**Hand-over after the visit: tethered quadcopter inspection drone for outside walls**

The customer repairs apartment blocks and looks for leaks by wetting a wall and watching it. They want a drone that hangs on two lines from their own roof winches while four rotors push it toward the wall. They need 10 a year. Their depot has hand tools only, so a broken arm, leg or propeller must come off with keys and spanners.

**It hangs on and connects to**
- two 2 mm steel wire lines
- a guide rope below, pulled with up to 100 N
- a 6 mm water hose at 3 bar, which may snag and pull with 100 N

**It must**
- press on the wall with at least 35 N at work, and 60 N in gusts
- travel up uneven tiling and over 10 mm window frames without losing its footing
- let the crew set its distance from the wall by hand, over at least 80 mm
- aim a camera and a water jet over a patch at least 0.5 m square without moving, and light it
- carry 0.5 kg of further sensors beside the camera
- keep its line fittings from scratching eaves and balconies that they brush against

**Limits**
- 1.4 m wide and 1.2 m high, with the rotors turning
- no part further than 0.6 m from the wall, because of balcony rails
- 4.5 kg without lines and hose; one person lifts it over a parapet

**Outdoors and safety**
- Electronics, head and sensors to IP54; they get wet every day.
- The operator's stop, a lost radio link or a hung controller must each cut the rotors. The lines then still carry the drone.
- The battery is changed by hand, without tools and without opening any housing.

# The design

## What the wall and the lines ask

The lines carry the weight, so the rotors only press. I plan four at 10 N on average, 40 N in all, and 20 N each at most.

The load that sizes the frame is a foot caught on a window frame while the winches haul. It acts far from the frame's tubes, so it twists them. The lines must also hold the drone plus 100 N of rope and 100 N of hose.

## Rotors inside 1.4 m

A larger disc needs less power for the same thrust, so I take a large one that still leaves room inside the limit.

| Choice | Result | Verdict |
|---|---|---|
| 330 mm propellers | 1.31 times the power of 432 mm ones | loses |
| 432 mm propellers | 824 + 432 = 1,256 mm wide | chosen |
| 508 mm propellers, same layout and gaps | about 1,460 mm wide | too wide |
| Rotors on an X | four diagonal arms, besides a spine for the lines and supports for the feet | loses |
| Rotors on a cross | each side arm carries a rotor and a foot | chosen |
| Four feet | one leaves an uneven wall | loses |
| Three feet | all touch | chosen |

Neighbouring rotor centres lie 496 mm apart, which leaves 64 mm between discs.

The spine runs unbroken from the lines to the guide rope. The top and bottom motors therefore sit on short stubs, clamped 22 mm in front of it.

**Torque.** At 20 N the ideal power is 20^1.5 / √(2 × 1.2 × 0.147) = 151 W. At an assumed 65% blade efficiency and 5,500 rpm that is 0.40 N·m. The top rotor works at 16 N and needs 0.32 N·m all the time, where a 4008 motor for 10 A continuous gives only 0.29 N·m. I take one for 12 A: 0.35 N·m continuous, and 0.43 N·m peak at 15 A. It drives the propeller directly.

## Keeping the top foot on the wall

The side feet lie level with the side rotors, and the top foot is 391 mm higher. I estimate the centre of mass 18 mm outside the lines, so the weight tips the top outward with 37 N × 0.018 m = 0.67 N·m. Even thrust would lift the top foot.

The top rotor therefore always pushes 12 N harder than the bottom one: 16 and 4 N, beside 10 N at each side. The foot then presses with (12 × 0.277 − 0.67) / 0.391 = 6.8 N, and each side foot with 16.6 N.

## A castor on a window frame

Each foot is a 30 mm swivel castor on a 7 mm rod, which slides in a bush and is locked by a thumb screw. Its travel is 89 mm.

At a 10 mm step the wheel needs √(15² − 5²) / 5 = 2.8 times its press: 47 N. With the rod right out, the axle is 442 mm from the arm's axis, so the arm is twisted with 20.8 N·m.

- **Arm, 16 × 1 mm tube:** 66 MPa bending and 62 MPa shear at the clamp, 127 MPa combined.
- **Its 3 mm spring pin:** 20.8 / 0.015 = 1,390 N at each wall, or 460 MPa bearing. 6061 would yield; 7075 holds a single catch. Fatigue at the pin holes, frame after frame, has to be worked out.
- **A 12 × 1 mm arm** would see 630 MPa there, so it loses.
- **Leg, 12 × 1 mm tube:** 47 N × 390 mm / 88 mm³ = 209 MPa at its socket.

The pins place and clock the parts, so the moment doesn't rest on friction alone.

The top castor meets a frame first, and jams: each newton of haul adds (442 − 24) / 391 = 1.07 N to its press, which asks for 3 N more haul, until the side feet lift. It needs a much larger wheel, whose size has to be worked out. Uneven tiling needs it too: the side feet lift at 33 / 1.07 = 31 N of haul, which an edge of little over 3 mm already asks for.

At the crossing, one 2 mm plate would twist at 20,800 × 2 / 267 = 156 MPa shear, about 6061's limit. Two plates with the clamps between them work as a sandwich instead. Their middle has no lightening openings.

## Lines, rope and hose

Both lines hook on one 6 mm shoulder screw in a yoke on the spine. If one line takes everything, 242 N over a 14 mm slot gives 847 N·mm / 21.2 mm³ = 40 MPa.

The guide rope hooks on a second yoke of the same kind at the spine's foot, right below the lines. From an eye in the tail it would pull 46 mm outside them, and above about 58 N it would lift the top foot. Leaning away from the wall by 10°, 100 N pulls outward with 17 N and lifts the side feet, so the lean allowed has to be agreed with the customer.

The hooks hang 21 and 27 mm to the wall's side of the spine, so the guard wheels clear the top blades by more than 40 mm. Each wheel is a pair of clear 86 mm discs on two bearings, and rolls where a line brushes sideways along a building; up and down, its rim slides.

The hose goes over a horn and through a clamp before the valve. A heel below the clamp stops its pull from prying the bracket open. For the 3 bar, the valve is rated at 4 bar and the hose at 10 bar; the 4 mm tube to the nozzle still needs a rating.

## Aiming camera and jet

Two servos pan and tilt the head by 45° each way. With the legs at their shortest, the wall is 294 mm from the tilt axis, so the patch is 588 mm square. The lamp is fixed, and its 45° beam lights only 2 × 295 × tan 22.5° = 244 mm of it.

The camera has no thread left for further sensors, so they bolt to a rail on the tilt cradle beside it, by two M3 screws 16 mm apart. Their centre may lie up to 34 mm from the tilt axis. Payload and camera then load the tilt servo with 5.4 N × 0.034 m = 0.18 N·m; it is rated at 0.65 N·m. The pan axis is upright and carries no weight torque. The pan servo hangs from an arm that passes over the camera, so both ranges are free together.

## Power, leads and stop

A 22.2 V, 5 Ah pack slides in from the cover's open end. One strap holds it, and its plug there is the main isolator.

Rotor power runs inside the tubes and signal leads run outside. All enter the case through silicone layers that are squeezed from 4.5 to 3.8 mm.

Five transistor switches feed rotors, servos and valve. They conduct only with the arming switch closed, the radio's failsafe output on and the controller enabling them.

## Making ten a year

Nothing here repays a mould or die. Tubes are sawn, plates cut by laser, and awkward shapes printed.

| Pieces | Material | Process and what it asks |
|---|---|---|
| Spine, arms, stubs, leg tubes | 7075 | sawn tube, cross-drilled in a jig |
| Tail | phenolic laminate | sawn; doesn't detune the aerial beside it |
| Centre and back plates | 6061 | laser; flat |
| Clamps, pods, yokes | 6061 | milled |
| Leg sockets | 6061 | turned, saddle milled |
| Leg bushes, guard hubs | 6061 | turned; running fits in one chucking |
| Leg rods | 7075 | sawn, tapped, ground |
| Eye pins | 7075 | turned, flats milled |
| Propeller hubs; caps | 7075; 5052 | pivot holes in one set-up, within 0.02 mm, so that any cap fits any hub |
| Cover | 5052, 1 mm | laser, folded; reliefs at bend ends |
| Case, lid | PA12 | powder printed, painted to shut the pores |
| Head, hose and sensor brackets, battery tray, radio box | PA12 | powder printed |
| Case gasket; lead seals | foam; silicone | laser |
| Guard discs, lamp pane | polycarbonate | routed, as a laser would scorch the edges |
| Nozzle | brass | turned |

Motors, controllers, blades, servos, camera, valve, radio, castors, hooks and battery are bought.

## Building and mending

1. Clinch the studs into the front plate; lay on clamps, spine and arms; close with the back plate. The studs' nuts are worked from behind.
2. Clamp on head, hose stay and range sensor.
3. Fit stubs and pods, the foot yoke with the rope hook, and the tail, then top yoke, guard wheels and legs.
4. Fit case, boards, tray and cover, then the battery. Propellers go on last.

The top or bottom rotor comes off with its stub by two screws, once its leads are unplugged. A leg or a propeller also comes off by two.

## Check against the brief

| Target | Verdict |
|---|---|
| 35 N at work | 40 N planned; to be tested, as the top motor needs about 0.32 N·m of the 0.35 N·m that it is rated for |
| 60 N in gusts | 68 N calculated with the 12 N difference kept; to be tested |
| 10 mm frames | missed, as the top castor jams; so is uneven tiling with edges above about 3 mm. Tubes and pins hold a single catch by calculation with one side castor caught, but fatigue is open; clamps, plates and passage to be tested, above all with both side castors caught at once |
| Distance setting 80 mm | met, 89 mm |
| Patch 0.5 m square, lit | size met, 0.588 m at the shortest legs; lighting missed, 0.24 m there, so the lamp needs a wider beam |
| 0.5 kg sensors | servo torque is enough, and a rail beside the camera takes them; the printed head is to be tested under the load |
| 1.4 × 1.2 m | met, 1.26 × 1.07 m with the line fittings upright |
| 0.6 m from the wall | met, 0.53 m with the legs right out |
| 4.5 kg | to be weighed: without the changes still due the budget is 3.41 kg, and the aluminium build is estimated at about 3.82 kg, or 4.32 kg with the sensors. That leaves 0.18 kg for the changes, and four cages may weigh more, so the limit is open until their weight is worked out |
| Rope and hose, 100 N each | hook pins hold by calculation, and the rope pulls right below the lines, so it doesn't lift the top foot; its outward lean must be limited for the side feet; hose stay to be tested |
| Fittings don't scratch | to be tested |
| IP54 | missed, as the battery's and speed controllers' power plugs lie outside the case unsealed, and need sealed types; the rest is to be tested; the motors are open, with varnished windings |
| Three ways to stop | provided; to be tested, and so is the radio's range with the foot yoke 24 mm from its whip |
| Battery by hand; repair with hand tools | battery, propellers and legs met; an arm comes off only after the back plate, through whose windows the leads pass, so that is to be tested. A new tube's pins also need a hammer and punch |

I accept these weak spots where I name no change:
- Both lines share one pin and one yoke, and there is no separate lanyard. A steel one must tie one line's eye pin, below the guard wheel, to the spine past hook, pin and yoke; its strength in a fall has to be worked out.
- The propellers have no guards. Each needs a cage against hands and slack lines, within the size limits; the left one must open by hand where the battery slides out across the disc. Their weight and lost thrust have to be worked out.
- A pack lasts only about 12 minutes: 80% of 111 Wh at an estimated 440 W.
- At full thrust a caught castor would take about 87 N, too much for the pin holes, so the drone may travel only at working thrust. The controller must stop the winches, over a link to them, before it raises thrust. That needs an input at the customer's own winches, which has to be agreed with them.
- The servos have no brakes, so the head can sag when power is cut.

The model that follows has no larger top wheel, lanyard, cages, winch link, wider lamp beam or sealed power plugs yet, and all six hold up its release.

design.py (build123d, millimetres) builds the pieces and their assembly, and ends with product, the parts list, where each made piece names the folder of its shop programs. Its other words: bodies: what moves as one, the first standing still; joins: how the copies of a body hold; joints: a tree, each at 0 in the pose drawn; stops: copies that meet at the end of a range; cables: drawn only; order: each copy with the way it comes from, and how far; show: about six seconds of the product at work; stands: false if it is held, hung or bolted down; mounted: what a wall, door or bench holds; yearly: how many are made in a year; spec: the ratings, loads, sizes and flows of such a product; drives: what moves each axis; tools: tool points with their payload; tolerances: datums, sizes and fits that matter, by piece. Part 1 of 3:

FILE: design.py
"""Line-hung wall leak survey robot: four rotors press it on three castors against the wall, which lies toward +y."""

import functools
import math

from build123d import *


# ---- Layout, from the crossing of the tubes
HANG = 600  # height of the crossing
SIDE_ROTOR, END_ROTOR = 412, 277  # left and right; top and bottom
STUB_OFFSET = 22  # rotor stubs and tail lie this far in front of the spine
TUBE_D, TUBE_WALL = 16, 1
SPINE_TOP, SPINE_FOOT = 416, -388
ARM_START, STUB_START = 50, 92
TAIL_TOP, TAIL_END = -301, -385
ARM_CLAMPS, SPINE_CLAMP = (56, 92), 34
STUB_CLAMPS, TAIL_CLAMPS = (190, 214), (-308, -366)
SIDE_LEG, TOP_LEG = 330, 391
TIES, SPINE_TIES, WHIP_TIE = (130, 246, 297), (-240, -130), -376
ROTOR_POSE = {"top": 1, "right": 89, "bottom": -4, "left": 92}
FOLD_POSE = 16
LINE_POSE = {"left": 162, "right": 44}
# The side rotors lie level with the side castors, so the top rotor always pushes this much harder than the bottom one: that holds the top castor on the wall.
TOP_BIAS, WORKING_THRUST, FULL_THRUST = 12, 10, 20  # newtons

# ---- Holes
TAP = {2.5: 2.05, 3: 2.5, 4: 3.3, 5: 4.2}
CLEAR = {2.5: 2.9, 3: 3.4, 4: 4.5}
PITCH = {2.5: 0.45, 3: 0.5, 4: 0.7, 5: 0.8, 6: 1, 8: 1.25}
INSERT_D, INSERT_L = 4, 4  # brass heat-set insert M3
PILOT = {2.2: 1.7, 2.9: 2.3}  # for thread-forming screws
POWER_D, BATTERY_LEAD_D, CORE_D, COAX_D = 2.1, 3.2, 1.3, 1.2  # single wires
ROTOR_LEAD_D, LEAD_D, SERVO_LEAD_D = 1.6, 2.4, 3.2  # round sheathed leads
PIN_D, PIN_HOLE, PIN_L = 3, 3.2, 22  # a spring pin through the tube places and clocks each clamp, leg, bracket and pod
SLIP = 0.15  # play of a drawn, anodised tube in its socket
LEAD_IN = 0.4

# ---- Clamps
CLAMP_W, CLAMP_H, CLAMP_T, CLAMP_GAP, CLAMP_BOLTS, CLAMP_R = 30, 11, 10, 0.3, 22, 1
TWIN_W, TWIN_T, TWIN_R = 44, 10, 8

# ---- Centre plates
PLATE_W, PLATE_H, PLATE_T, PLATE_R = 196, 100, 2, 4
WINDOW_X, WINDOW_Z, WINDOW, BACK_WINDOW = 22, 25, (8, 24, 2), (12, 28, 4)  # the leads pass here with their plugs; width, height, corner
CASE_SCREWS, DRIVER_HOLE = [(s * x, z) for s in (-1, 1) for x, z in ((11, 20), (90.5, 25))], 6.5
CLINCH_HOLE, STUD_D, STUD_L = 4.2, 3, 35
# The middle of both plates stays whole, as it leads a side leg's moment from the arm into the spine; so does the front plate's upper half, the power board's heat sink.
FRONT_LIGHTENING = [(s * 76, -28, 28, 16) for s in (-1, 1)]
BACK_LIGHTENING = [(s * x, z, w, 18) for s in (-1, 1) for x, z, w in ((71, 33, 24), (76, -33, 28))]

# ---- Motor pod: z is the motor's axis, the tube comes from -x
POD_D, POD_BACK, POD_FRONT, POD_ROOM, POD_FLOOR = 44, -10.5, 12, 34, 3
POD_SHOULDER, POD_NECK, POD_NECK_D, POD_SEAT = 24, 52, 21, 26
POD_LUG, POD_LUG_T, POD_SLIT, POD_SLIT_END, POD_BLEND, PINCH_SEAT_D = 16.5, 10, 1, 27, 6, 6
POD_SAW, POD_SAW_Y = 32, -21  # the slit runs out in the saw's radius
PINCH_SCREWS, POD_PIN = [(-34, -12.3), (-46, -12.3)], 40
POD_WAY_D, POD_VENT_D, POD_PHASE_X, POD_PHASE_D = 12, 9, 12.5, 7
POD_SIGNAL, POD_SIGNAL_D = (-12.5, -7.7), 3.5
POD_LID_T, POD_LID_R, POD_LID_ANGLES, POD_LID_THREAD = 1.5, 19.5, (35, 145, 270), 6  # the screws lie beside the spine
POD_DRAIN_D, POD_DRAIN_ANGLES = 3, (0, 105, 255)  # one lies lowest in each pod but the top one, which drains down its stub
ESC, ESC_PLUG_X, POD_WIRES = (26, 14, 5), -9, (3, -2.8)  # the supply wires (y to each side, z) pass beside the pins

# ---- Motor 4008: four M3 on a 25 circle, propeller seat with two M3 12 apart and a 4 pilot
MOTOR_D, MOTOR_H, MOTOR_BOLTS, PROP_BOLTS, MOTOR_SHAFT = 46, 21, 25, 12, 4
STATOR_D, STATOR_H, STATOR_Z, TEETH, MAGNETS = 40, 8, 7, 18, 24
MOTOR_BASE_T, MOTOR_POST_D, MOTOR_POST_H, MOTOR_BEARINGS = 4, 13, 16, (1.5, 12)

# ---- Propeller
PROP_D, PIVOT, ROOT_R, ROOT_T, NECK_W, NECK_L, WASHER_T = 432, 16, 7.5, 5, 11, 14, 0.5
HUB_W, HUB_END_R, HUB_BASE, HUB_BLOCK, HUB_CAP_T = 20, 7.5, 7.3, 7.5, 2
PIVOT_D, PIVOT_L, PIVOT_THREAD, PIVOT_PLAY, WAVE_GAP = 4, 10, 6, 0.1, 0.7  # shoulder screw M3; a wave washer takes up the root's tolerance
PIVOT_POSITION = 0.02  # hub and cap hold the pivots' holes within this zone, so that any cap goes on any hub
WAVE_PRESS = 0.1  # it is drawn flat and this far into the washer under it
HUB_H = HUB_BASE + ROOT_T + 2 * WASHER_T + WAVE_GAP
PIVOT_SEAT = HUB_H + HUB_CAP_T - PIVOT_L
# radius, leading edge, trailing edge, thickness, pitch angle, coning
BLADE_ROWS = [(27, 5, -5, 4, 0, 0), (34, 6.5, -5.5, 4.2, 8, 0), (44, 13, -8, 4, 17, 0.5), (56, 20, -10, 3.6, 19, 1.5), (72, 21, -11, 3.2, 17, 2), (95, 19.5, -11, 2.8, 15, 2.5),
              (120, 17, -10.5, 2.4, 13, 3), (150, 14, -9.5, 2, 11, 3.5), (180, 10.5, -8, 1.6, 9, 4), (200, 7.5, -6, 1.3, 8, 4.5), (211, 5.5, -4, 1.1, 8, 5), (PROP_D / 2, 3, -2, 0.8, 8, 5)]

# ---- Legs: z runs from the carrying tube to the wall
LEG_D, LEG_START, LEG_END = 12, 14, 318
SOCKET_D, SOCKET_L, SOCKET_PIN = 18, 52, 40
BUSH_D, BUSH_L, COLLAR_D, COLLAR_L = 9.8, 20, 15, 8
ROD_D, ROD_PLAY, ROD_START, ROD_END, ROD_THREAD = 7, 0.05, 255, 372, 9
CASTOR_WHEEL, CASTOR_TREAD, CASTOR_TRAIL, CASTOR_H, CASTOR_RACE = 30, 11, 10, 42, 5
THUMB_L = 6

# ---- Line yoke: the tube ends at z = 0 and comes from below
YOKE_W, YOKE_REACH, YOKE_LOW, YOKE_HIGH, YOKE_R = 22, 37, -15, 13, 4
YOKE_SLOT, YOKE_FLOOR, YOKE_BOLT = (17, 31), -6, -8
YOKE_PIN, YOKE_PIN_D, YOKE_PIN_L, YOKE_SEAT_D = 6.5, 6, 40, 10.5  # shoulder screw M5 right through, with a lock nut
PLUG_D, PLUG_BORE, PLUG_L, CAP_D, GROMMET_BORE = 13.8, 7, 15, 14.4, 11.5  # the grommets' bores drain arms and stubs

# ---- Guard wheels: z runs up the line from the eye
HOOK = {60: (6, 7.5, 12, 39), 40: (4, 5, 8, 26)}  # DIN 5299 C: wire, radii of the two ends, height of the wide end's centre
LOCK_D, LOCK_L = 8, 12  # the screw sleeve that locks a line hook's gate
EYE_D, EYE_HOLE, EYE_T, EYE_END, EYE_FLAT, EYE_HEAD = 16, 8, 5, -8, 7, 10
EYE_NECK_D, EYE_SEAT, EYE_THREAD = 8, 59, 17
BEARING_686 = (6, 13, 5)
WHEEL_HUB_D, WHEEL_LIP, WHEEL_BORE, WHEEL_SCREW_R, WHEEL_THREAD = 23, 9, 10.5, 9, 6
DISC_D, DISC_T, DISC_LAYERS, DISC_SCREW_R = 86, 2, 2, 25
DISC_Z = EYE_SEAT + 2 * BEARING_686[2]
SLEEVE, JAM_NUT_T, TERMINAL_L = (6.1, 8, 5), 3, 28  # the nut holds the wheel and locks the terminal
TERMINAL_Z = DISC_Z + SLEEVE[2] + JAM_NUT_T

# ---- Cover
COVER_W, COVER_H, COVER_FRONT, COVER_BACK, COVER_T, COVER_R = 206, 108, -63, 33, 1, 1
COVER_NOTCH, COVER_NOTCH_Y, ARM_NOTCH, ARM_NOTCH_Y, NOTCH_R = 34, -18, 42, -12, 10
COVER_TOP_EDGE = ((-92, -16), (-56, COVER_BACK))  # the top flange is cut back at the open end, where the arming switch and the battery's plug are
COVER_SCREW_Y, COVER_TOP_SCREWS, COVER_END_SCREWS = -40, (-60, 60), (12, 38)
COVER_RELIEF = 2.5  # where a bend ends inside the blank
COVER_BREAK = 0.3  # its cut edges are broken on both sides, for the hand that changes the battery

# ---- Electronics case: x as the robot's, y up, z away from the plate
CASE_Z, CASE_W, CASE_H, CASE_DEPTH, CASE_WALL, CASE_FLOOR, CASE_R = 25, 194, 50, 40, 2.5, 2, 5
CASE_Y = -(CLAMP_H + PLATE_T)
LID_SCREWS = [(x, y) for x in (-92, 0, 92) for y in (-20, 20)]
LID_T, GASKET_T, GASKET_FITTED, LID_STOP_D = 4, 2, 1.4, 5.6
BOARD_X, BOARD_W, BOARD_H, BOARD_T, BOARD_R, BOARD_HOLE, WIRE_HOLE, BOARD_Z = 57, 60, 42, 1.6, 4, 3.2, 3.75, 7
BOARD_SCREWS = [(x, y) for x in (-26, 26) for y in (-17, 17)]
POST_D, BOSS_H = 7.4, 5.6
HEAT_X, HEAT_BLOCK, HEAT_LEDGE, HEAT_PAD = -55, (33, 24, 5), 1, (28, 20, 2.5)  # from under the power board to the front plate
# XT60 panel socket and arming switch, in the wall at the cover's open end
SOCKET_Z, SOCKET_FLANGE, SOCKET_BODY, SOCKET_SCREWS, SOCKET_POLES, SOCKET_OUT, SOCKET_IN, PLUG_GRIP = 21, (12, 28, 4.5), (8.2, 15.4), 22, 7.2, 3, 9, 10
SWITCH_Z, SWITCH_L = 33, 18
RUBBER_T, RUBBER_FITTED = 1, 0.8  # their seals
DRAIN_X, DRAIN_D = 80, 4
CONTROL_SOCKETS = {"radio": (-17.6, 17.2), "range": (-9, 17.2), "left": (-1.8, 17.2), "bottom": (4.4, 17.2), "right": (10.6, 17.2), "top": (16.8, 17.2), "pan": (-15.6, -17), "tilt": (-1, -17),
                   "valve": (8.5, -17), "lamp": (16, -17), "camera": (26.4, -8), "link": (-26, 0)}
POWER_SOCKETS = {"top": (-9.5, -16), "left": (3.5, -16), "right": (-9.5, 16), "bottom": (3.5, 16), "link": (-26, 0), "arming": (-19, 15), "plus": (20.5, SOCKET_POLES / 2), "minus": (20.5, -SOCKET_POLES / 2)}
XT30_POLES, XT30_SOCKET, XT30_PLUG = 5, 10, 12  # the plugs on the boards are left off, and their leads run straight there
# the leads in the right and the left seal, from below, in two staggered rows
LEADS = {1: {"valve": LEAD_D, "tilt": SERVO_LEAD_D, "right minus": POWER_D, "right plus": POWER_D, "right": ROTOR_LEAD_D, "lamp": LEAD_D, "top minus": POWER_D, "top plus": POWER_D, "top": ROTOR_LEAD_D},
         -1: {"camera": LEAD_D, "pan": SERVO_LEAD_D, "bottom minus": POWER_D, "bottom plus": POWER_D, "bottom": ROTOR_LEAD_D, "left": ROTOR_LEAD_D, "left minus": POWER_D, "left plus": POWER_D, "radio": LEAD_D, "range": LEAD_D}}
SEAL, SEAL_T, SEAL_LAYERS, SEAL_FITTED, SEAL_ROWS, SEAL_PITCH = (14, 30, 4), 1.5, 3, 3.8, 4, 2.25
BATTERY, BATTERY_X = (165, 46, 42), -13  # along x, z and y
BATTERY_Z = (BATTERY[1] - PLATE_H) / 2
PAD_T, PAD_SEAT, PAD_PLAY, PAD_LIP, PAD_STOP, PAD_WINDOW = 5, 1.8, 0.3, (2, 12), (3, 30), (40, 16)  # the battery slides in on it from the cover's open end
PAD_SCREWS = [(x, y) for x in (-55, 55) for y in (-16.5, 16.5)]
STRAP_W, STRAP_T, STRAP_WAY = 20, 1.2, 1.4

# ---- Head
HEAD_CLAMP, PAN_Y, PAN_Z, TILT_X, TILT_Y, TILT_Z, HEAD_TRAVEL = -79, 66, -98, -8, 74, -130, 45
SERVO, SERVO_AXIS, SERVO_UP, SERVO_EARS, SERVO_EAR_T = (40.4, 20, 36.7), 10.1, 10, 54.5, 2.5  # standard servo, ear holes 49.5 x 10
SERVO_MID = SERVO_AXIS - SERVO[0] / 2
SERVO_SCREWS = [(SERVO_MID + x, y) for x in (-24.75, 24.75) for y in (-5, 5)]
HORN_D, HORN_T, HORN_TOP, HORN_SCREWS = 20, 3.5, 16.6, 14  # 25-tooth disc horn
SHELF_W, SHELF_L, SHELF_T, SHELF_R, SADDLE_T, SADDLE_BACK, ARM_W, HANGER_T = 28, 57.5, 16, 6, 12, 14, 14, 6
HANGER_FOOT = 44  # it backs the shelf's thin rail past both ends of the servo's window
PAN_PLATE_T, PAN_SEAT_T, PAN_WALL_T = 5, 3, 7
CRADLE_T, CRADLE_W, CRADLE_X = 5, 28, TILT_X - HORN_TOP
CAMERA, CAMERA_Y, CAMERA_Z, LENS = (30, 36, 30), TILT_Y, -101, (18, 16)
CAMERA_SCREWS = (CAMERA_Y - 8, CAMERA_Y + 8)
NOZZLE_X, NOZZLE_Y, NOZZLE_Z, NOZZLE_LUG_T, NOZZLE_LUG_D = -39, 72, -141, 4, 16
NOZZLE_D, NOZZLE_BODY, NOZZLE_M, NOZZLE_THREAD, NOZZLE_TIP_D, NOZZLE_TIP, NOZZLE_BORE, NOZZLE_JET, NOZZLE_PORT = 12, 11, 8, 10, 6, 17, 3, 1, 5.5
NOZZLE_RELIEF = (6.2, 2.5)
RAIL_HOLES = (-56, -72)  # the nozzle's lug runs on as a rail for further sensors, which two M3 screws hold beside the camera
ELBOW_LEAN = 30  # the nozzle's nut locks the elbow leaning outward, so that the water tube swings clear of spine and valve
WATER_TUBE_D, LOOP_REACH, LOOP_Y, LOOP_LEAD, LOOP_BEND = 4, 60, 10, 20, 16  # the tube's free loop for pan and tilt
LAMP_Y, LAMP_Z, LAMP_D, LAMP_L, LAMP_ROOM, LAMP_FLOOR, LAMP_SCREWS, LAMP_THREAD, LAMP_WAY = 50, -54, 28, 23, 20.2, 12, 14, 6, 6
LAMP_GROOVES, LAMP_GROOVE = (2, 6, 10, 14, 18), (23.4, 2)  # cooling ribs: root diameter and width
PANE_D, PANE_T, LAMP_BOARD_D, LAMP_LUG_D, LAMP_LUG_T = 22.6, 2, 19, 21, 6
LED_R, LED_ANGLES, LAMP_LENS_D = 5.4, (90, 210, 330), 20  # the circle of a 20 mm triple lens
STAY_Z, STAY_W, VALVE_Y, VALVE_Z, VALVE, VALVE_SCREWS, VALVE_WALL_T = -202, 10, 26, -174, 16, 9, 4
HEEL_TOP, HEEL_FOOT = -221, -231  # the stay's heel bears on the spine below the stub's clamps
HOSE_Y, HOSE_D, HOSE_BORE, HOSE_BEND, HOSE_DRIFT, BARB_D, BARB_RIDGE, BARB_L = 78, 6, 4, 19, 24, 4.6, 5, 12
GRIP_W, GRIP_L, GRIP_T, GRIP_BORE, GRIP_SCREWS = 22, 12, 5.5, 5.4, 13  # the clamp that takes the hose's pull
RANGE_CLAMP, RANGE_Y, RANGE_Z, RANGE_PLATE_T, RANGE, RANGE_SCREWS = 165, 24, 184, 5, (18, 12, 24), 30
RADIO_Z, RADIO_W, RADIO_H, RADIO_Y, RADIO_ROOM, RADIO_LID_T = -335, 26, 40, (11, -19), (20, 9, 24), 2  # about the tail's axis
RADIO_LUG, RADIO_PINCH, RADIO_LEAD_Y = 7, 16.4, -12
RADIO_SCREWS, WHIP_X, WHIP_Y, WHIP_D, WHIP_L, WHIP_SLEEVE, RADIO_MODULE = (-16, 16), 6, -14.5, 4, 58, (5.5, 26), (18, 3, 18)
AERIAL_SOCKET = (-3, 4, 3)  # U.FL on the module: x, z and size

LOW = (Align.CENTER, Align.CENTER, Align.MIN)
HIGH = (Align.CENTER, Align.CENTER, Align.MAX)
X, Y, Z = Vector(1, 0, 0), Vector(0, 1, 0), Vector(0, 0, 1)


def frame(origin, z=Z, x=None):
    """A place whose z axis points along z."""
    z = Vector(z)
    return Location(Plane(Vector(origin), x_dir=x if x is not None else (Y if abs(z.normalized().X) > 0.9 else X), z_dir=z))


def block(xs, ys, zs):
    """A box between two limits on each axis, to be added or taken away."""
    return Solid.make_box(*(abs(b - a) for a, b in (xs, ys, zs)), Plane((min(xs), min(ys), min(zs))))


def peg(start, way, d, length):
    """A cylinder from a point along a direction, to be added or taken away."""
    return Solid.make_cylinder(d / 2, length, Plane(Vector(start), z_dir=Vector(way)))


def turned(points):
    """The half section of a turned piece from its corners (radius, z)."""
    with BuildSketch(Plane.XZ) as half:
        Polygon(*points, align=None)
    return half.sketch


def lead_in(start, way, d):
    """The chamfer at the mouth of a bore."""
    return Solid.make_cone(d / 2 + LEAD_IN, d / 2, LEAD_IN, Plane(Vector(start), z_dir=Vector(way)))


# ================================================================ Frame
def tube(d, length, holes=()):
    with BuildPart() as part:
        with BuildSketch():
            Circle(d / 2)
            Circle(d / 2 - TUBE_WALL, mode=Mode.SUBTRACT)
        extrude(amount=length)
        for z, hole, across in holes:
            add(peg(Z * z - across * d, across, hole, 2 * d), mode=Mode.SUBTRACT)
    return part.part


SPINE_PINS = [(z, Y) for z in (TOP_LEG, RANGE_CLAMP, SPINE_CLAMP, HEAD_CLAMP, STAY_Z)] + [(z, X) for z in (STUB_CLAMPS[0], -STUB_CLAMPS[0], TAIL_CLAMPS[1])]
ARM_PINS = (ARM_CLAMPS[1], SIDE_LEG)
LEG_DRAINS = [(230, 2, X), (240, 2, Y)]
SPINE_DRAIN = (1.5 - YOKE_LOW, 3, Y)  # just above the foot yoke, which shuts the tube's end
# diameter, length, cross holes (place, diameter, direction)
SPINE = (TUBE_D, SPINE_TOP - SPINE_FOOT, [(-YOKE_BOLT, CLEAR[4], X), SPINE_DRAIN, (SPINE_TOP - SPINE_FOOT + YOKE_BOLT, CLEAR[4], X), *((z - SPINE_FOOT, PIN_D, across) for z, across in SPINE_PINS)])
SIDE_ARM = (TUBE_D, SIDE_ROTOR - POD_SEAT - ARM_START, [(x - ARM_START, PIN_D, X) for x in (*ARM_PINS, SIDE_ROTOR - POD_PIN)])
ROTOR_STUB = (TUBE_D, END_ROTOR - POD_SEAT - STUB_START, [(STUB_CLAMPS[0] - STUB_START, PIN_D, X), (END_ROTOR - POD_PIN - STUB_START, PIN_D, Y)])
TAIL = (TUBE_D, TAIL_TOP - TAIL_END, [(TAIL_CLAMPS[1] - TAIL_END, PIN_D, Y)])
LEG_TUBE = (LEG_D, LEG_END - LEG_START, [(SOCKET_PIN - LEG_START, PIN_D, X), *LEG_DRAINS])


def make_spine():
    return tube(*SPINE)


def make_side_arm():
    return tube(*SIDE_ARM)


def make_rotor_stub():
    return tube(*ROTOR_STUB)


def make_tail():
    """Of laminate, so that it doesn't detune the whip beside it."""
    return tube(*TAIL)


def clamp_profile(width, corner, seats):
    with BuildSketch() as profile:
        with Locations((0, CLAMP_GAP)):
            Rectangle(width, CLAMP_H - CLAMP_GAP, align=(Align.CENTER, Align.MIN))
        fillet(profile.vertices().group_by(Axis.Y)[-1], corner)
        with Locations(*[(x, 0) for x in seats]):
            Circle(TUBE_D / 2, mode=Mode.SUBTRACT)
    return profile.sketch


CLAMP_HOLES = (-CLAMP_BOLTS / 2, CLAMP_BOLTS / 2)
TWIN_SEATS = (-STUB_OFFSET / 2, STUB_OFFSET / 2)
CLAMP_PROFILE, CLAMP_DRILLING = (CLAMP_W, CLAMP_R, [0]), [*((x, CLEAR[3]) for x in CLAMP_HOLES), (0, PIN_HOLE)]
TWIN_PROFILE, TWIN_DRILLING = (TWIN_W, TWIN_R, TWIN_SEATS), [(0, CLEAR[3]), *((x, PIN_HOLE) for x in TWIN_SEATS)]


def make_clamp_half():
    """The tube runs along z, the bolts and the pin along y."""
    with BuildPart() as half:
        extrude(clamp_profile(*CLAMP_PROFILE), CLAMP_T / 2, both=True)
        add([peg((x, 0, 0), Y, d, CLAMP_H) for x, d in CLAMP_DRILLING], mode=Mode.SUBTRACT)
    return half.part


def make_twin_clamp_half():
    with BuildPart() as half:
        extrude(clamp_profile(*TWIN_PROFILE), TWIN_T / 2, both=True)
        add([peg((x, 0, 0), Y, d, CLAMP_H) for x, d in TWIN_DRILLING], mode=Mode.SUBTRACT)
    return half.part


CENTRE_CLAMPS = [((s * x, 0), X) for s in (-1, 1) for x in ARM_CLAMPS] + [((0, s * SPINE_CLAMP), Z) for s in (-1, 1)]
CENTRE_BOLTS = [(x, z + h) if along == X else (x + h, z) for (x, z), along in CENTRE_CLAMPS for h in CLAMP_HOLES]
PAD_NUTS = [(BATTERY_X + x, BATTERY_Z + z) for x, z in PAD_SCREWS]


def plate_blank(holes, window, lightening):
    with BuildSketch() as blank:
        RectangleRounded(PLATE_W, PLATE_H, PLATE_R)
        for places, d in holes:
            with Locations(*places):
                Circle(d / 2, mode=Mode.SUBTRACT)
        with Locations((-WINDOW_X, WINDOW_Z), (WINDOW_X, WINDOW_Z)):
            RectangleRounded(*window, mode=Mode.SUBTRACT)
        for x, z, w, h in lightening:
            with Locations((x, z)):
                RectangleRounded(w, h, PLATE_R, mode=Mode.SUBTRACT)
    return blank.sketch


def make_centre_plate():
    """The front one. The frame's studs are clinched flush in it, so that every nut is worked from behind."""
    with BuildPart() as plate:
        extrude(plate_blank([(CENTRE_BOLTS, STUD_D), (CASE_SCREWS, CLEAR[3]), (PAD_NUTS, CLINCH_HOLE)], WINDOW, FRONT_LIGHTENING), PLATE_T)
    return plate.part


def make_back_plate():
    with BuildPart() as plate:
        extrude(plate_blank([(CENTRE_BOLTS, CLEAR[3]), (CASE_SCREWS, DRIVER_HOLE)], BACK_WINDOW, BACK_LIGHTENING), PLATE_T)
    return plate.part


def yoke_outline():
    with BuildSketch() as outline:
        Rectangle(YOKE_W, YOKE_REACH, align=(Align.CENTER, Align.MIN))
        fillet(outline.vertices().group_by(Axis.Y)[-1], YOKE_R)
        Circle(YOKE_W / 2)
    return outline.sketch


def make_line_yoke():
    with BuildPart() as yoke:
        extrude(Pos(0, 0, YOKE_LOW) * yoke_outline(), YOKE_HIGH - YOKE_LOW)
        add([peg((0, 0, 0), -Z, TUBE_D + SLIP, -YOKE_LOW), lead_in((0, 0, YOKE_LOW), Z, TUBE_D + SLIP)], mode=Mode.SUBTRACT)
        add(block((-YOKE_W, YOKE_W), YOKE_SLOT, (YOKE_FLOOR, YOKE_HIGH)), mode=Mode.SUBTRACT)  # the hooks swing here
        add([peg((0, YOKE_REACH, YOKE_PIN), -Y, YOKE_PIN_D, YOKE_PIN_L), peg((0, YOKE_REACH - YOKE_PIN_L, YOKE_PIN), -Y, YOKE_SEAT_D, YOKE_W)], mode=Mode.SUBTRACT)
        add(peg((-YOKE_W, 0, YOKE_BOLT), X, CLEAR[4], 2 * YOKE_W), mode=Mode.SUBTRACT)
    return yoke.part


PLUG_PROFILE = [(PLUG_BORE / 2, 0), (PLUG_D / 2, 0), (PLUG_D / 2, LEAD_IN - PLUG_L), (PLUG_D / 2 - LEAD_IN, -PLUG_L), (PLUG_BORE / 2, -PLUG_L)]


def make_crush_plug():
    with BuildPart() as plug:
        revolve(turned(PLUG_PROFILE), Axis.Z)
        add(peg((-PLUG_D, 0, YOKE_BOLT), X, CLEAR[4], 2 * PLUG_D), mode=Mode.SUBTRACT)
    return plug.part


def make_tube_cap():
    with BuildPart() as cap:  # on the tail's upper end
        revolve(turned([(0, -1.5), (TUBE_D / 2 - 1, -1.5), (TUBE_D / 2, -0.5), (TUBE_D / 2, 0), (CAP_D / 2, 0), (CAP_D / 2, 8), (5.5, 9), (5.5, 0), (0, 0)]), Axis.Z)
    return cap.part


# ================================================================ Rotors
def pod_outline(reach=POD_SHOULDER):
    """The round body, blended into the shoulder that carries the neck."""
    with BuildSketch() as outline:
        Circle(POD_D / 2)
        Polygon((0, POD_NECK_D / 2), (-reach, POD_NECK_D / 2), (-reach, -POD_LUG), (0, -POD_LUG), align=None)
        fillet(outline.vertices().filter_by(lambda v: 1 - reach < v.X < -1 and abs(v.Y) > 1), POD_BLEND)
    return outline.sketch


def neck_outline():
    """Seen along the tube: the round neck with its pinch lug."""
    with BuildSketch() as outline:
        Circle(POD_NECK_D / 2)
        Rectangle(POD_LUG, POD_LUG_T, align=(Align.MAX, Align.CENTER))
        fillet(outline.vertices().filter_by(lambda v: 1 - POD_LUG < v.X < -1 and abs(v.Y) > 1), POD_BLEND)
    return outline.sketch


def ring(radius, angles):
    return [(radius * math.cos(math.radians(a)), radius * math.sin(math.radians(a))) for a in angles]


MOTOR_SCREWS = ring(MOTOR_BOLTS / 2, (45, 135, 225, 315))
POD_LID_SCREWS = ring(POD_LID_R, POD_LID_ANGLES)


def make_motor_pod():
    with BuildPart() as pod:
        extrude(Pos(0, 0, POD_BACK) * pod_outline(), POD_FRONT - POD_BACK)
        extrude(Plane.YZ.offset(-POD_NECK) * neck_outline(), POD_NECK - POD_SHOULDER, dir=X)
        add(peg((0, 0, POD_BACK), Z, POD_ROOM, POD_FRONT - POD_FLOOR - POD_BACK), mode=Mode.SUBTRACT)  # room for the speed controller
        add([peg((-POD_NECK, 0, 0), X, TUBE_D + SLIP, POD_NECK - POD_SEAT), lead_in((-POD_NECK, 0, 0), X, TUBE_D + SLIP)], mode=Mode.SUBTRACT)
        add([peg((0, 0, 0), -X, POD_WAY_D, POD_NECK), peg((0, *POD_SIGNAL), -X, POD_SIGNAL_D, POD_SHOULDER)], mode=Mode.SUBTRACT)
        add([peg((0, 0, 0), Z, POD_VENT_D, POD_FRONT), peg((POD_PHASE_X, 0, 0), Z, POD_PHASE_D, POD_FRONT)], mode=Mode.SUBTRACT)
        add([peg((x, y, 0), Z, CLEAR[3], POD_FRONT) for x, y in MOTOR_SCREWS], mode=Mode.SUBTRACT)
        add([peg((x, y, POD_BACK), Z, 2.5, POD_LID_THREAD + 2) for x, y in POD_LID_SCREWS], mode=Mode.SUBTRACT)  # M2.5
        add([peg((x, y, 0), Z, CLEAR[3], POD_LUG_T) for x, y in PINCH_SCREWS], mode=Mode.SUBTRACT)
        add([peg((x, y, POD_LUG_T / 2), Z, PINCH_SEAT_D, POD_LUG_T) for x, y in PINCH_SCREWS], mode=Mode.SUBTRACT)
        add([peg((x, y, 0), -Z, 3, POD_LUG_T) for x, y in PINCH_SCREWS], mode=Mode.SUBTRACT)  # M3
        add(peg((-POD_PIN, 0, POD_BACK), Z, PIN_D, POD_FRONT - POD_BACK), mode=Mode.SUBTRACT)
        slit = peg((-POD_SLIT_END - POD_SAW / 2, POD_SAW_Y, -POD_SLIT / 2), Z, POD_SAW, POD_SLIT)
        add([slit, block((-POD_NECK - 1, -POD_SLIT_END - POD_SAW / 2), (POD_SAW_Y, POD_SAW_Y + POD_SAW / 2), (-POD_SLIT / 2, POD_SLIT / 2))], mode=Mode.SUBTRACT)
    return pod.part


def make_pod_lid():
    with BuildPart() as lid:
        with BuildSketch():
            add(pod_outline())
            with Locations(*POD_LID_SCREWS):
                Circle(CLEAR[2.5] / 2, mode=Mode.SUBTRACT)
            with Locations(*ring((POD_ROOM - POD_DRAIN_D) / 2, POD_DRAIN_ANGLES)):
                Circle(POD_DRAIN_D / 2, mode=Mode.SUBTRACT)
        extrude(amount=POD_LID_T)
    return lid.part


def make_motor_base():
    with BuildPart() as base:
        with BuildSketch():
            Circle(STATOR_D / 2)
            with PolarLocations(STATOR_D / 2 - 3, 4):
                Circle(8, mode=Mode.SUBTRACT)  # open between the four arms
            with Locations(*MOTOR_SCREWS):
                Circle(1.5, mode=Mode.SUBTRACT)
        extrude(amount=MOTOR_BASE_T)
        Cylinder(MOTOR_POST_D / 2, MOTOR_POST_H, align=LOW)
        Cylinder(3.75, MOTOR_POST_H, align=LOW, mode=Mode.SUBTRACT)
        add([peg((0, 0, 0), Z, 9, MOTOR_BEARINGS[0] + 4), peg((0, 0, MOTOR_BEARINGS[1]), Z, 9, 4)], mode=Mode.SUBTRACT)
    return base.part


def make_motor_stator():
    with BuildPart() as stator:
        with BuildSketch(Plane.XY.offset(STATOR_Z)):
            Circle(STATOR_D / 2)
            Circle(STATOR_D / 2 - 1, mode=Mode.SUBTRACT)
            with PolarLocations(STATOR_D / 2, TEETH, 180 / TEETH):
                Rectangle(4, 1.4, mode=Mode.SUBTRACT)  # between the tooth tips
            with PolarLocations(15, TEETH):
                Rectangle(9, 1.8)
            Circle(11)
            Circle(MOTOR_POST_D / 2, mode=Mode.SUBTRACT)
        extrude(amount=STATOR_H)
    return stator.part


def make_motor_windings():
    with BuildPart() as coils:
        with BuildSketch(Plane((12, 0, STATOR_Z + STATOR_H / 2), x_dir=Y, z_dir=X)):
            RectangleRounded(4, STATOR_H + 4, 1.6)
            Rectangle(1.8, STATOR_H, mode=Mode.SUBTRACT)
        coil = extrude(amount=6.6)
        add([coil.rotate(Axis.Z, 360 * k / TEETH) for k in range(1, TEETH)])
        revolve(turned([(11.4, STATOR_Z - 1.6), (12.6, STATOR_Z - 1.6), (12.6, STATOR_Z - 0.4), (11.4, STATOR_Z - 0.4)]), Axis.Z)  # the wires from coil to coil
    return coils.part


def make_motor_magnets():
    with BuildPart() as magnets:
        with BuildSketch(Plane.XY.offset(STATOR_Z)):
            Circle(MOTOR_D / 2 - 1)
            Circle(STATOR_D / 2 + 0.3, mode=Mode.SUBTRACT)
            with PolarLocations(STATOR_D / 2, MAGNETS):
                Rectangle(3.2, 1.2, mode=Mode.SUBTRACT)
        extrude(amount=STATOR_H)
    return magnets.part


PROP_SCREWS = [(0, -PROP_BOLTS / 2), (0, PROP_BOLTS / 2)]


def make_motor_bell():
    r, top, shaft = MOTOR_D / 2, MOTOR_H - 1, MOTOR_SHAFT / 2
    with BuildPart() as bell:
        revolve(turned([(0, 0.2), (shaft, 0.2), (shaft, 0.7), (2.8, 0.7), (2.8, 1.45), (shaft - 0.02, 1.45), (shaft - 0.02, MOTOR_POST_H + 0.05), (2.8, MOTOR_POST_H + 0.05), (2.8, 16.5), (9, 16.5),
                        (9, top - 2), (r - 1, top - 2), (r - 1, 5), (r, 5), (r, top - 2), (r - 2, top), (9, top), (9, MOTOR_H), (shaft - 0.01, MOTOR_H), (shaft - 0.01, MOTOR_H + 2.6), (shaft - 0.4, MOTOR_H + 3), (0, MOTOR_H + 3)]), Axis.Z)
        with BuildSketch(Plane.XY.offset(top - 2)):
            with PolarLocations(15, 6):
                Trapezoid(15, 9, 62, rotation=90)  # air windows between six spokes
        extrude(amount=2, mode=Mode.SUBTRACT)
        add([peg((x, y, MOTOR_H), -Z, 3, MOTOR_H - 16.5) for x, y in PROP_SCREWS], mode=Mode.SUBTRACT)
    return bell.part


ROTOR_PLUG = frame((ESC_PLUG_X, 0, POD_WIRES[1] - POD_BACK), X)
SIGNAL_PLUG = frame((ESC_PLUG_X + 3, POD_SIGNAL[0], POD_SIGNAL[1] - POD_BACK), X)


def make_speed_controller():
    """With its XT30 and its signal socket; the phase leads have bullet plugs"""
    with BuildPart() as esc:
        Box(*ESC, align=LOW)
        fillet(esc.edges().filter_by(Axis.Z), 1.5)
        add([ROTOR_PLUG * block((-5.2, 5.2), (-2.8, 2.8), (8, 18)), SIGNAL_PLUG * block((-2.2, 6), (-2, 2), (4, 10))])
        add([ROTOR_PLUG * block((-4.25, 4.25), (-1.85, 1.85), (8, 14)), SIGNAL_PLUG * block((-1.55, 1.55), (-1.05, 1.05), (4, 7))], mode=Mode.SUBTRACT)
    return esc.part


def make_rotor_plug():
    with BuildPart() as plug:
        add([block((-5.1, 5.1), (-2.6, 2.6), (0, 8)), block((-4.2, 4.2), (-1.8, 1.8), (8, 14))])
        fillet(plug.edges().filter_by(Axis.Z), 0.6)
    return plug.part


def make_signal_plug():
    with BuildPart() as plug:
        add([block((-2, 2), (-1.5, 1.5), (0, 4)), block((-1.5, 1.5), (-1, 1), (4, 7))])
    return plug.part


def hub_outline():
    with BuildSketch() as outline:
        with BuildLine():
            flank = (PIVOT**2 + HUB_END_R**2 - (HUB_W / 2) ** 2) / (HUB_W - 2 * HUB_END_R) + HUB_W / 2  # radius of the flank that is tangent to both ends
            touch = Vector(PIVOT, 0) + Vector(PIVOT, flank - HUB_W / 2).normalized() * HUB_END_R
            for s in (-1, 1):
                ThreePointArc((-touch.X, s * touch.Y), (0, s * HUB_W / 2), (touch.X, s * touch.Y))
                ThreePointArc((s * touch.X, touch.Y), (s * (PIVOT + HUB_END_R), 0), (s * touch.X, -touch.Y))
        make_face()
    return outline.sketch


PIVOTS = [(-PIVOT, 0), (PIVOT, 0)]


def make_propeller_hub():
    with BuildPart() as hub:
        extrude(hub_outline(), HUB_H, dir=Z)
        add([block((s * HUB_BLOCK, s * 2 * PIVOT), (-HUB_W, HUB_W), (HUB_BASE, HUB_H)) for s in (-1, 1)], mode=Mode.SUBTRACT)  # the blades' roots lie here
        add(peg((0, 0, 0), Z, MOTOR_SHAFT, HUB_H), mode=Mode.SUBTRACT)
        add([peg((x, y, 0), Z, CLEAR[3], HUB_H) for x, y in PROP_SCREWS], mode=Mode.SUBTRACT)
        add([peg((x, y, 0), Z, 3, HUB_H) for x, y in PIVOTS], mode=Mode.SUBTRACT)  # M3
        add([peg((x, y, PIVOT_SEAT), Z, PIVOT_D, HUB_H) for x, y in PIVOTS], mode=Mode.SUBTRACT)  # the shoulder sits in the hub, so that the thread isn't bent
    return hub.part


def cap_blank():
    with BuildSketch() as blank:
        add(hub_outline())
        with Locations(*PROP_SCREWS):
            Circle(CLEAR[3] / 2, mode=Mode.SUBTRACT)
    return blank.sketch


def make_hub_cap():
    with BuildPart() as cap:
        extrude(cap_blank(), HUB_CAP_T, dir=Z)
        add([peg((x, y, 0), Z, PIVOT_D, HUB_CAP_T) for x, y in PIVOTS], mode=Mode.SUBTRACT)  # reamed, so that the cap carries half of each blade's pull
    return cap.part


def aerofoil(hand, radius, lead, trail, thick, angle, rise):
    """One section of a blade. The leading edge lies low, on the wall's side, so that the air is blown away from the wall."""
    shape = [(1, 0), (0.8, 0.42), (0.3, 0.5), (-0.3, 0.36), (-0.8, 0.16), (-1, 0), (-0.8, -0.16), (-0.3, -0.36), (0.3, -0.5), (0.8, -0.42)]
    camber, slope = 0.03 * (lead - trail) * min(angle / 10, 1), math.tan(math.radians(angle))
    chord = [((lead + trail) / 2 + u * (lead - trail) / 2 * math.cos(math.radians(angle)), u, v) for u, v in shape]
    points = [(radius - PIVOT, hand * y, rise - (y - (lead + trail) / 4) * slope + v * thick - camber * (1 - u * u)) for y, u, v in chord]
    return Face(Wire([Edge.make_spline([Vector(p) for p in points], periodic=True, parameters=list(range(len(points) + 1)))]))


def blade(hand):
    with BuildPart() as part:
        with BuildSketch():
            Circle(ROOT_R)
            Rectangle(NECK_L, NECK_W, align=(Align.MIN, Align.CENTER))
            Circle((PIVOT_D + PIVOT_PLAY) / 2, mode=Mode.SUBTRACT)
        extrude(amount=ROOT_T / 2, both=True)
        loft([aerofoil(hand, *row) for row in BLADE_ROWS])
    return part.part


def make_blade_ccw():
    return blade(1)


def make_blade_cw():
    return blade(-1)


# ================================================================ Legs
def socket_flange():
    with BuildSketch() as flange:
        Circle(CLAMP_W / 2 + 1)
        Rectangle(2 * CLAMP_W, SOCKET_D + 1, mode=Mode.INTERSECT)
    return flange.sketch


def make_leg_socket():
    """The carrying tube runs along y."""
    with BuildPart() as socket:
        extrude(Pos(0, 0, CLAMP_GAP) * socket_flange(), CLAMP_H - CLAMP_GAP)
        revolve(turned([(0, CLAMP_H), (SOCKET_D / 2, CLAMP_H), (SOCKET_D / 2, SOCKET_L - 1), (SOCKET_D / 2 - 1, SOCKET_L), (0, SOCKET_L)]), Axis.Z)
        add([peg((0, 0, LEG_START), Z, LEG_D + SLIP, SOCKET_L), lead_in((0, 0, SOCKET_L), -Z, LEG_D + SLIP)], mode=Mode.SUBTRACT)
        add(peg((0, 0, 0), Z, PIN_HOLE, LEG_START), mode=Mode.SUBTRACT)  # for the pin that keeps the leg square
        add(peg((0, -CLAMP_W, 0), Y, TUBE_D, 2 * CLAMP_W), mode=Mode.SUBTRACT)
        add([peg((x, 0, 0), Z, 3, CLAMP_H) for x in CLAMP_HOLES], mode=Mode.SUBTRACT)  # M3
        add(peg((-SOCKET_D, 0, SOCKET_PIN), X, PIN_D, 2 * SOCKET_D), mode=Mode.SUBTRACT)
    return socket.part


def make_leg_tube():
    return tube(*LEG_TUBE)


BUSH_PROFILE = [(BUSH_D / 2 - LEAD_IN, -BUSH_L), (BUSH_D / 2, LEAD_IN - BUSH_L), (BUSH_D / 2, 0), (COLLAR_D / 2, 0), (COLLAR_D / 2, COLLAR_L - 0.5), (COLLAR_D / 2 - 0.5, COLLAR_L)]


def make_leg_bush():
    with BuildPart() as bush:
        revolve(turned([(ROD_D / 2, -BUSH_L), *BUSH_PROFILE, (ROD_D / 2, COLLAR_L)]), Axis.Z)
        add(peg((0, 0, COLLAR_L / 2), X, 3, COLLAR_D), mode=Mode.SUBTRACT)  # M3
    return bush.part


def make_leg_rod():
    with BuildPart() as rod:
        Cylinder((ROD_D - ROD_PLAY) / 2, ROD_END - ROD_START, align=LOW)
        chamfer(rod.edges().filter_by(GeomType.CIRCLE), 0.3)
        add([peg((0, 0, 0), Z, 4, ROD_THREAD + 2), peg((0, 0, ROD_END - ROD_START), -Z, 4, ROD_THREAD + 2)], mode=Mode.SUBTRACT)  # M4
    return rod.part


CASTOR_AXLE = (CASTOR_TRAIL, 0, CASTOR_H - CASTOR_WHEEL / 2)


def make_castor_stem():
    with BuildPart() as stem:
        revolve(turned([(0, -8), (2, -8), (2, 0), (6, 0), (8, 2), (8, CASTOR_RACE), (2.5, CASTOR_RACE), (2.5, CASTOR_RACE + 2.1), (4.5, CASTOR_RACE + 2.1), (4.5, CASTOR_RACE + 3.5), (0, CASTOR_RACE + 3.5)]), Axis.Z)
    return stem.part


def make_castor_fork():
    top, gap = CASTOR_RACE + 0.05, CASTOR_TREAD / 2 + 0.5
    with BuildPart() as fork:
        with BuildSketch(Plane.XZ):
            Polygon((-9, top), (9, top), (CASTOR_TRAIL + 5, CASTOR_AXLE[2]), (CASTOR_TRAIL - 4, CASTOR_AXLE[2] + 3), (-9, top + 6), align=None)
            with Locations((CASTOR_AXLE[0], CASTOR_AXLE[2])):
                Circle(5.2)
        extrude(amount=gap + 1.2, both=True)
        add(block((-20, 30), (-gap, gap), (top + 2, CASTOR_H)), mode=Mode.SUBTRACT)
        add(peg((0, 0, 0), Z, 5.1, top + 2), mode=Mode.SUBTRACT)
        add(peg(Vector(CASTOR_AXLE) - Y * (gap + 2.2), Y, 4, 2 * gap + 4.4))  # the riveted axle
    return fork.part


def make_castor_wheel():
    with BuildPart() as wheel:
        with Locations(frame(CASTOR_AXLE, Y)):
            Cylinder(CASTOR_WHEEL / 2, CASTOR_TREAD)
        fillet(wheel.edges().filter_by(GeomType.CIRCLE), 3.5)
        with Locations(frame(CASTOR_AXLE, Y)):
            Cylinder(4, CASTOR_TREAD + 0.8)
            Cylinder(2.05, 2 * CASTOR_TREAD, mode=Mode.SUBTRACT)
    return wheel.part


# ================================================================ Lines
def hook(size):
    """The narrow end's centre lies on z, and the gate on the +x side."""
    wire, small, big, high = HOOK[size]
    low, tip, eye = 1.65 * wire, 5.5 * wire, small - wire / 2
    turn = 180 + 2 * math.degrees(math.atan2(big - small, high - eye))
    with BuildPart() as part:
        with BuildLine(Plane.XZ):
            Line((small, tip), (small, high))
            top = CenterArc((small - big, high), big, 0, turn)
            end = CenterArc((0, eye), small, turn, 360 - turn)
            Line(top @ 1, end @ 0)
            Line(end @ 1, (small, low))
        with BuildSketch(Plane((small, 0, low))):
            Circle(wire / 2)
        sweep()
    return part.part


def gate(size):
    wire, small = HOOK[size][:2]
    with BuildPart() as part:  # it swings inward against its spring; drawn shut, without pivot or spring
        add(peg((small, 0, 1.65 * wire), Z, wire, 3.85 * wire))
        chamfer(part.edges().filter_by(GeomType.CIRCLE), 0.1 * wire)
    return part.part


def make_line_hook_lock():
    """Screwed up the gate and over the hook's nose; its thread is left off"""
    wire, small = HOOK[60][:2]
    with BuildPart() as lock:
        with Locations((small, 0, 5.5 * wire + 3)):
            Cylinder(LOCK_D / 2, LOCK_L, align=HIGH)
            Cylinder(wire / 2 + 0.05, LOCK_L, align=HIGH, mode=Mode.SUBTRACT)
    return lock.part


EYE_TIP = DISC_Z + EYE_THREAD
EYE_SEAT_D = BEARING_686[0]
EYE_PROFILE = [(EYE_SEAT_D / 2 - 0.7, EYE_TIP), (EYE_SEAT_D / 2, EYE_TIP - 0.7), (EYE_SEAT_D / 2, EYE_SEAT), (EYE_NECK_D / 2, EYE_SEAT), (EYE_NECK_D / 2, EYE_HEAD + 4), (EYE_D / 2, EYE_HEAD),
               (EYE_D / 2, EYE_END + 3), (EYE_D / 2 - 3, EYE_END)]


def make_eye_pin():
    with BuildPart() as pin:
        revolve(turned([(0, EYE_TIP), *EYE_PROFILE, (0, EYE_END)]), Axis.Z)
        add([block((s * EYE_T / 2, s * EYE_D), (-EYE_D, EYE_D), (EYE_END, EYE_FLAT)) for s in (-1, 1)], mode=Mode.SUBTRACT)
        add(peg((-EYE_D, 0, 0), X, EYE_HOLE, 2 * EYE_D), mode=Mode.SUBTRACT)
    return pin.part


WHEEL_SCREWS = ring(WHEEL_SCREW_R, (90, 210, 330))
DISC_SCREWS = ring(DISC_SCREW_R, (90, 270))
WHEEL_HUB_L = WHEEL_LIP + 2 * BEARING_686[2]


def make_guard_hub():
    r, seat = WHEEL_HUB_D / 2, BEARING_686[1] / 2
    with BuildPart() as hub:
        revolve(turned([(WHEEL_BORE / 2, -WHEEL_HUB_L), (r - 3, -WHEEL_HUB_L), (r, 3 - WHEEL_HUB_L), (r, 0), (seat + 0.3, 0), (seat, -0.3), (seat, WHEEL_LIP - WHEEL_HUB_L), (WHEEL_BORE / 2, WHEEL_LIP - WHEEL_HUB_L)]), Axis.Z)
        add([peg((x, y, 0), -Z, 2.5, WHEEL_THREAD + 2) for x, y in WHEEL_SCREWS], mode=Mode.SUBTRACT)  # M2.5
    return hub.part


def make_guard_disc():
    with BuildPart() as disc:
        with BuildSketch():
            Circle(DISC_D / 2)
            Circle(WHEEL_BORE / 2, mode=Mode.SUBTRACT)
            with Locations(*WHEEL_SCREWS):
                Circle(CLEAR[2.5] / 2, mode=Mode.SUBTRACT)
            with Locations(*DISC_SCREWS):
                Circle(CLEAR[3] / 2, mode=Mode.SUBTRACT)
        extrude(amount=DISC_T)
    return disc.part


def make_line_terminal():
    with BuildPart() as terminal:
        revolve(turned([(3, 0), (4, 0), (4, 14), (2.2, 17), (2.2, TERMINAL_L), (0, TERMINAL_L), (0, 12), (3, 12)]), Axis.Z)
        add([block((s * 3.5, s * 5), (-5, 5), (6, 13)) for s in (-1, 1)], mode=Mode.SUBTRACT)  # spanner flats
    return terminal.part


# ================================================================ Cover, case and battery
BEND = COVER_R + COVER_T
FACE_X, FACE_Z, FLANGE_L = COVER_W / 2 - BEND, COVER_H / 2 - BEND, COVER_BACK - COVER_FRONT - BEND


def cover_face():
    with BuildSketch() as face:
        Polygon((-COVER_W / 2, -FACE_Z), (FACE_X, -FACE_Z), (FACE_X, FACE_Z), (-COVER_W / 2, FACE_Z), align=None)
        with Locations((FACE_X, -FACE_Z), (FACE_X, FACE_Z)):
            Rectangle(COVER_RELIEF, COVER_RELIEF, mode=Mode.SUBTRACT)
        with Locations((COVER_TOP_EDGE[0][0], FACE_Z)):  # beside the end of the top bend
            Rectangle(COVER_RELIEF / 2, COVER_RELIEF, align=(Align.MAX, Align.CENTER), mode=Mode.SUBTRACT)
    return face.sketch


def cover_flange(side):
    """A flange in the flat: x runs along its bend, y from the bend's end toward the wall."""
    back, end = COVER_FRONT + BEND, FACE_X - COVER_RELIEF / 2
    (left, knee), (rear, _) = COVER_TOP_EDGE
    corners, notch, bottom, screws = {
        "bottom": ([(-COVER_W / 2, 0), (end, 0), (end, FLANGE_L), (-COVER_W / 2, FLANGE_L)], COVER_NOTCH, COVER_NOTCH_Y, ()),
        "top": ([(left, 0), (end, 0), (end, FLANGE_L), (rear, FLANGE_L), (left, knee - back)], COVER_NOTCH, COVER_NOTCH_Y, COVER_TOP_SCREWS),
        "end": ([(s * (FACE_Z - COVER_RELIEF / 2), y) for s, y in ((-1, 0), (1, 0), (1, FLANGE_L), (-1, FLANGE_L))], ARM_NOTCH, ARM_NOTCH_Y, COVER_END_SCREWS)}[side]
    with BuildSketch() as flange:
        Polygon(*corners, align=None)
        with Locations((0, bottom - back)):
            RectangleRounded(notch, FLANGE_L, NOTCH_R, align=(Align.CENTER, Align.MIN), mode=Mode.SUBTRACT)
        for x in screws:
            with Locations((x, COVER_SCREW_Y - back)):
                Circle(CLEAR[4] / 2 - 0.25, mode=Mode.SUBTRACT)
    return flange.sketch

def make_cover():
    back = COVER_FRONT + BEND
    with BuildPart() as cover:
        extrude(Plane.XZ.offset(-COVER_FRONT) * cover_face(), COVER_T, dir=Y)
        for side, along, out, reach in (("bottom", X, -Z, FACE_Z), ("top", X, Z, FACE_Z), ("end", Z, X, FACE_X)):
            flange, root = cover_flange(side), out * reach + Y * back
            extrude(Plane(root + out * COVER_R, x_dir=along, z_dir=along.cross(Y)) * flange, COVER_T, dir=out)
            span = flange.edges().sort_by(Axis.Y)[0].bounding_box()
            edge = Face(Wire.make_polygon([root + along * u + out * r for u, r in ((span.min.X, COVER_R), (span.max.X, COVER_R), (span.max.X, BEND), (span.min.X, BEND))]))
            revolve(edge, Axis(root, Y.cross(out)), 90)
        skins = cover.faces().filter_by(lambda f: 2 * f.area / f.outer_wire().length > 1.2 * COVER_T)  # all faces that are wider than the sheet is thick
        borders = [edge for skin in skins for edge in skin.edges()]
        chamfer([edge for edge in borders if borders.count(edge) == 1], COVER_BREAK)
    return cover.part


CASE_INSERTS = [((x, COVER_H / 2 - COVER_T - CASE_Z, CASE_Y - COVER_SCREW_Y), Y) for x in COVER_TOP_SCREWS] + [((COVER_W / 2 - COVER_T, z - CASE_Z, CASE_Y - COVER_SCREW_Y), X) for z in COVER_END_SCREWS]
CASE_POSTS = [(s * BOARD_X + x, y) for s in (-1, 1) for x, y in BOARD_SCREWS]
CASE_FIXINGS = [(x, z - CASE_Z) for x, z in CASE_SCREWS]
SEALS = {s: (s * WINDOW_X, WINDOW_Z - CASE_Z) for s in (-1, 1)}
SEAL_HOLES = {s: {name: ((k % 2 - 0.5) * SEAL_ROWS, (k - (len(leads) - 1) / 2) * SEAL_PITCH) for k, name in enumerate(leads)} for s, leads in LEADS.items()}
SOCKET_FACE, SWITCH_FACE = frame((-CASE_W / 2, 0, SOCKET_Z), -X, Z), frame((-CASE_W / 2, 0, SWITCH_Z), -X, Y)
SOCKET_HOLES = [(0, -SOCKET_SCREWS / 2), (0, SOCKET_SCREWS / 2)]
DRAIN_FACE = frame((DRAIN_X, -CASE_H / 2, CASE_DEPTH / 4), -Y)


def slab(at, width, length, corner, height):
    """A rounded block that stands on z = 0, to be added or taken away."""
    with BuildSketch() as outline:
        with Locations(at):
            RectangleRounded(width, length, corner)
    return Solid.extrude(outline.face(), Z * height)


def case_rim():
    with BuildSketch() as rim:
        RectangleRounded(CASE_W, CASE_H, CASE_R)
        RectangleRounded(CASE_W - 2 * CASE_WALL, CASE_H - 2 * CASE_WALL, CASE_R - CASE_WALL, mode=Mode.SUBTRACT)
        with Locations(*LID_SCREWS):
            Circle(CASE_R)
    return rim.sketch


def make_case():
    with BuildPart() as case:
        with BuildSketch():
            RectangleRounded(CASE_W, CASE_H, CASE_R)
        extrude(amount=CASE_FLOOR)
        extrude(case_rim(), CASE_DEPTH)
        add([peg((x, y, 0), Z, POST_D, BOARD_Z) for x, y in CASE_POSTS] + [peg((x, y, 0), Z, POST_D, BOSS_H) for x, y in CASE_FIXINGS])
        add([peg(at, -way, 9, 4 if way == Y else 6) for at, way in CASE_INSERTS])  # pads for the cover
        for at in SEALS.values():  # each seal is squeezed between the roof of its pocket and the plate
            add(slab(at, SEAL[0] + 3, SEAL[1] + 3, SEAL[2] + 1.5, BOSS_H))
            add([slab(at, *SEAL, SEAL_FITTED), slab(at, *WINDOW, BOSS_H)], mode=Mode.SUBTRACT)
        length, width, height = HEAT_BLOCK  # the ledge presses the block on the plate
        add(slab((HEAT_X, 0), length + 3, width + 3, 3.5, height + HEAT_LEDGE))
        add([slab((HEAT_X, 0), length + 0.4, width + 0.4, 2.2, height), slab((HEAT_X, 0), HEAT_PAD[0] + 1, HEAT_PAD[1] + 1, 1, BOARD_Z)], mode=Mode.SUBTRACT)
        add([peg(at, -way, INSERT_D, INSERT_L + 0.5) for at, way in CASE_INSERTS], mode=Mode.SUBTRACT)
        add([peg((x, y, CASE_DEPTH), -Z, INSERT_D, INSERT_L + 2) for x, y in LID_SCREWS], mode=Mode.SUBTRACT)
        add([peg((x, y, BOARD_Z), -Z, INSERT_D, INSERT_L + 1.5) for x, y in CASE_POSTS], mode=Mode.SUBTRACT)
        add([peg((x, y, 0), Z, INSERT_D, INSERT_L + 0.5) for x, y in CASE_FIXINGS], mode=Mode.SUBTRACT)  # blind, so that no screw passes the floor
        add(SOCKET_FACE * block(*((-size / 2 - 0.3, size / 2 + 0.3) for size in SOCKET_BODY), (-CASE_WALL, 0)), mode=Mode.SUBTRACT)
        add([SOCKET_FACE * peg((x, y, 0), -Z, CLEAR[2.5], CASE_WALL) for x, y in SOCKET_HOLES], mode=Mode.SUBTRACT)
        add([SWITCH_FACE * peg((0, 0, 0), -Z, 6.3, CASE_WALL), DRAIN_FACE * peg((0, 0, 0), -Z, DRAIN_D, CASE_WALL)], mode=Mode.SUBTRACT)
    return case.part


def make_heat_block():
    with BuildPart() as part:
        with BuildSketch():
            RectangleRounded(*HEAT_BLOCK[:2], 2)
        extrude(amount=HEAT_BLOCK[2])
    return part.part


def make_heat_pad():
    with BuildPart() as pad:
        Box(*HEAT_PAD)
    return pad.part


def make_drain_plug():
    with BuildPart() as plug:
        revolve(turned([(0, -CASE_WALL), (DRAIN_D / 2 + 0.2, -CASE_WALL), (DRAIN_D / 2 + 0.2, 0), (3.5, 0), (3.5, 1), (3, 1.5), (0, 1.5)]), Axis.Z)
    return plug.part


def make_case_gasket():
    with BuildPart() as gasket:
        with BuildSketch():
            add(case_rim())
            with Locations(*LID_SCREWS):
                Circle(LID_STOP_D / 2 + 0.2, mode=Mode.SUBTRACT)
        extrude(amount=GASKET_T)
    return gasket.part


def make_case_lid():
    with BuildPart() as lid:
        with BuildSketch():
            RectangleRounded(CASE_W, CASE_H, CASE_R)
        extrude(amount=LID_T)
        chamfer(lid.edges().group_by(Axis.Z)[-1], 0.8)
        add([peg((x, y, 0), -Z, LID_STOP_D, GASKET_FITTED) for x, y in LID_SCREWS])  # stops that set the gasket's squeeze
        add([peg((x, y, LID_T), -Z, CLEAR[3], LID_T + GASKET_FITTED) for x, y in LID_SCREWS], mode=Mode.SUBTRACT)
    return lid.part


def board(wires=()):
    with BuildPart() as part:
        with BuildSketch():
            RectangleRounded(BOARD_W, BOARD_H, BOARD_R)
            with Locations(*BOARD_SCREWS):
                Circle(BOARD_HOLE / 2, mode=Mode.SUBTRACT)
            for at in wires:
                with Locations(at):
                    Circle(WIRE_HOLE / 2, mode=Mode.SUBTRACT)
        extrude(amount=BOARD_T)
    return part.part


def make_power_board():
    return board([POWER_SOCKETS["plus"], POWER_SOCKETS["minus"]])


def make_control_board():
    return board()


FLANGE_FACE = -CASE_WALL - RUBBER_FITTED
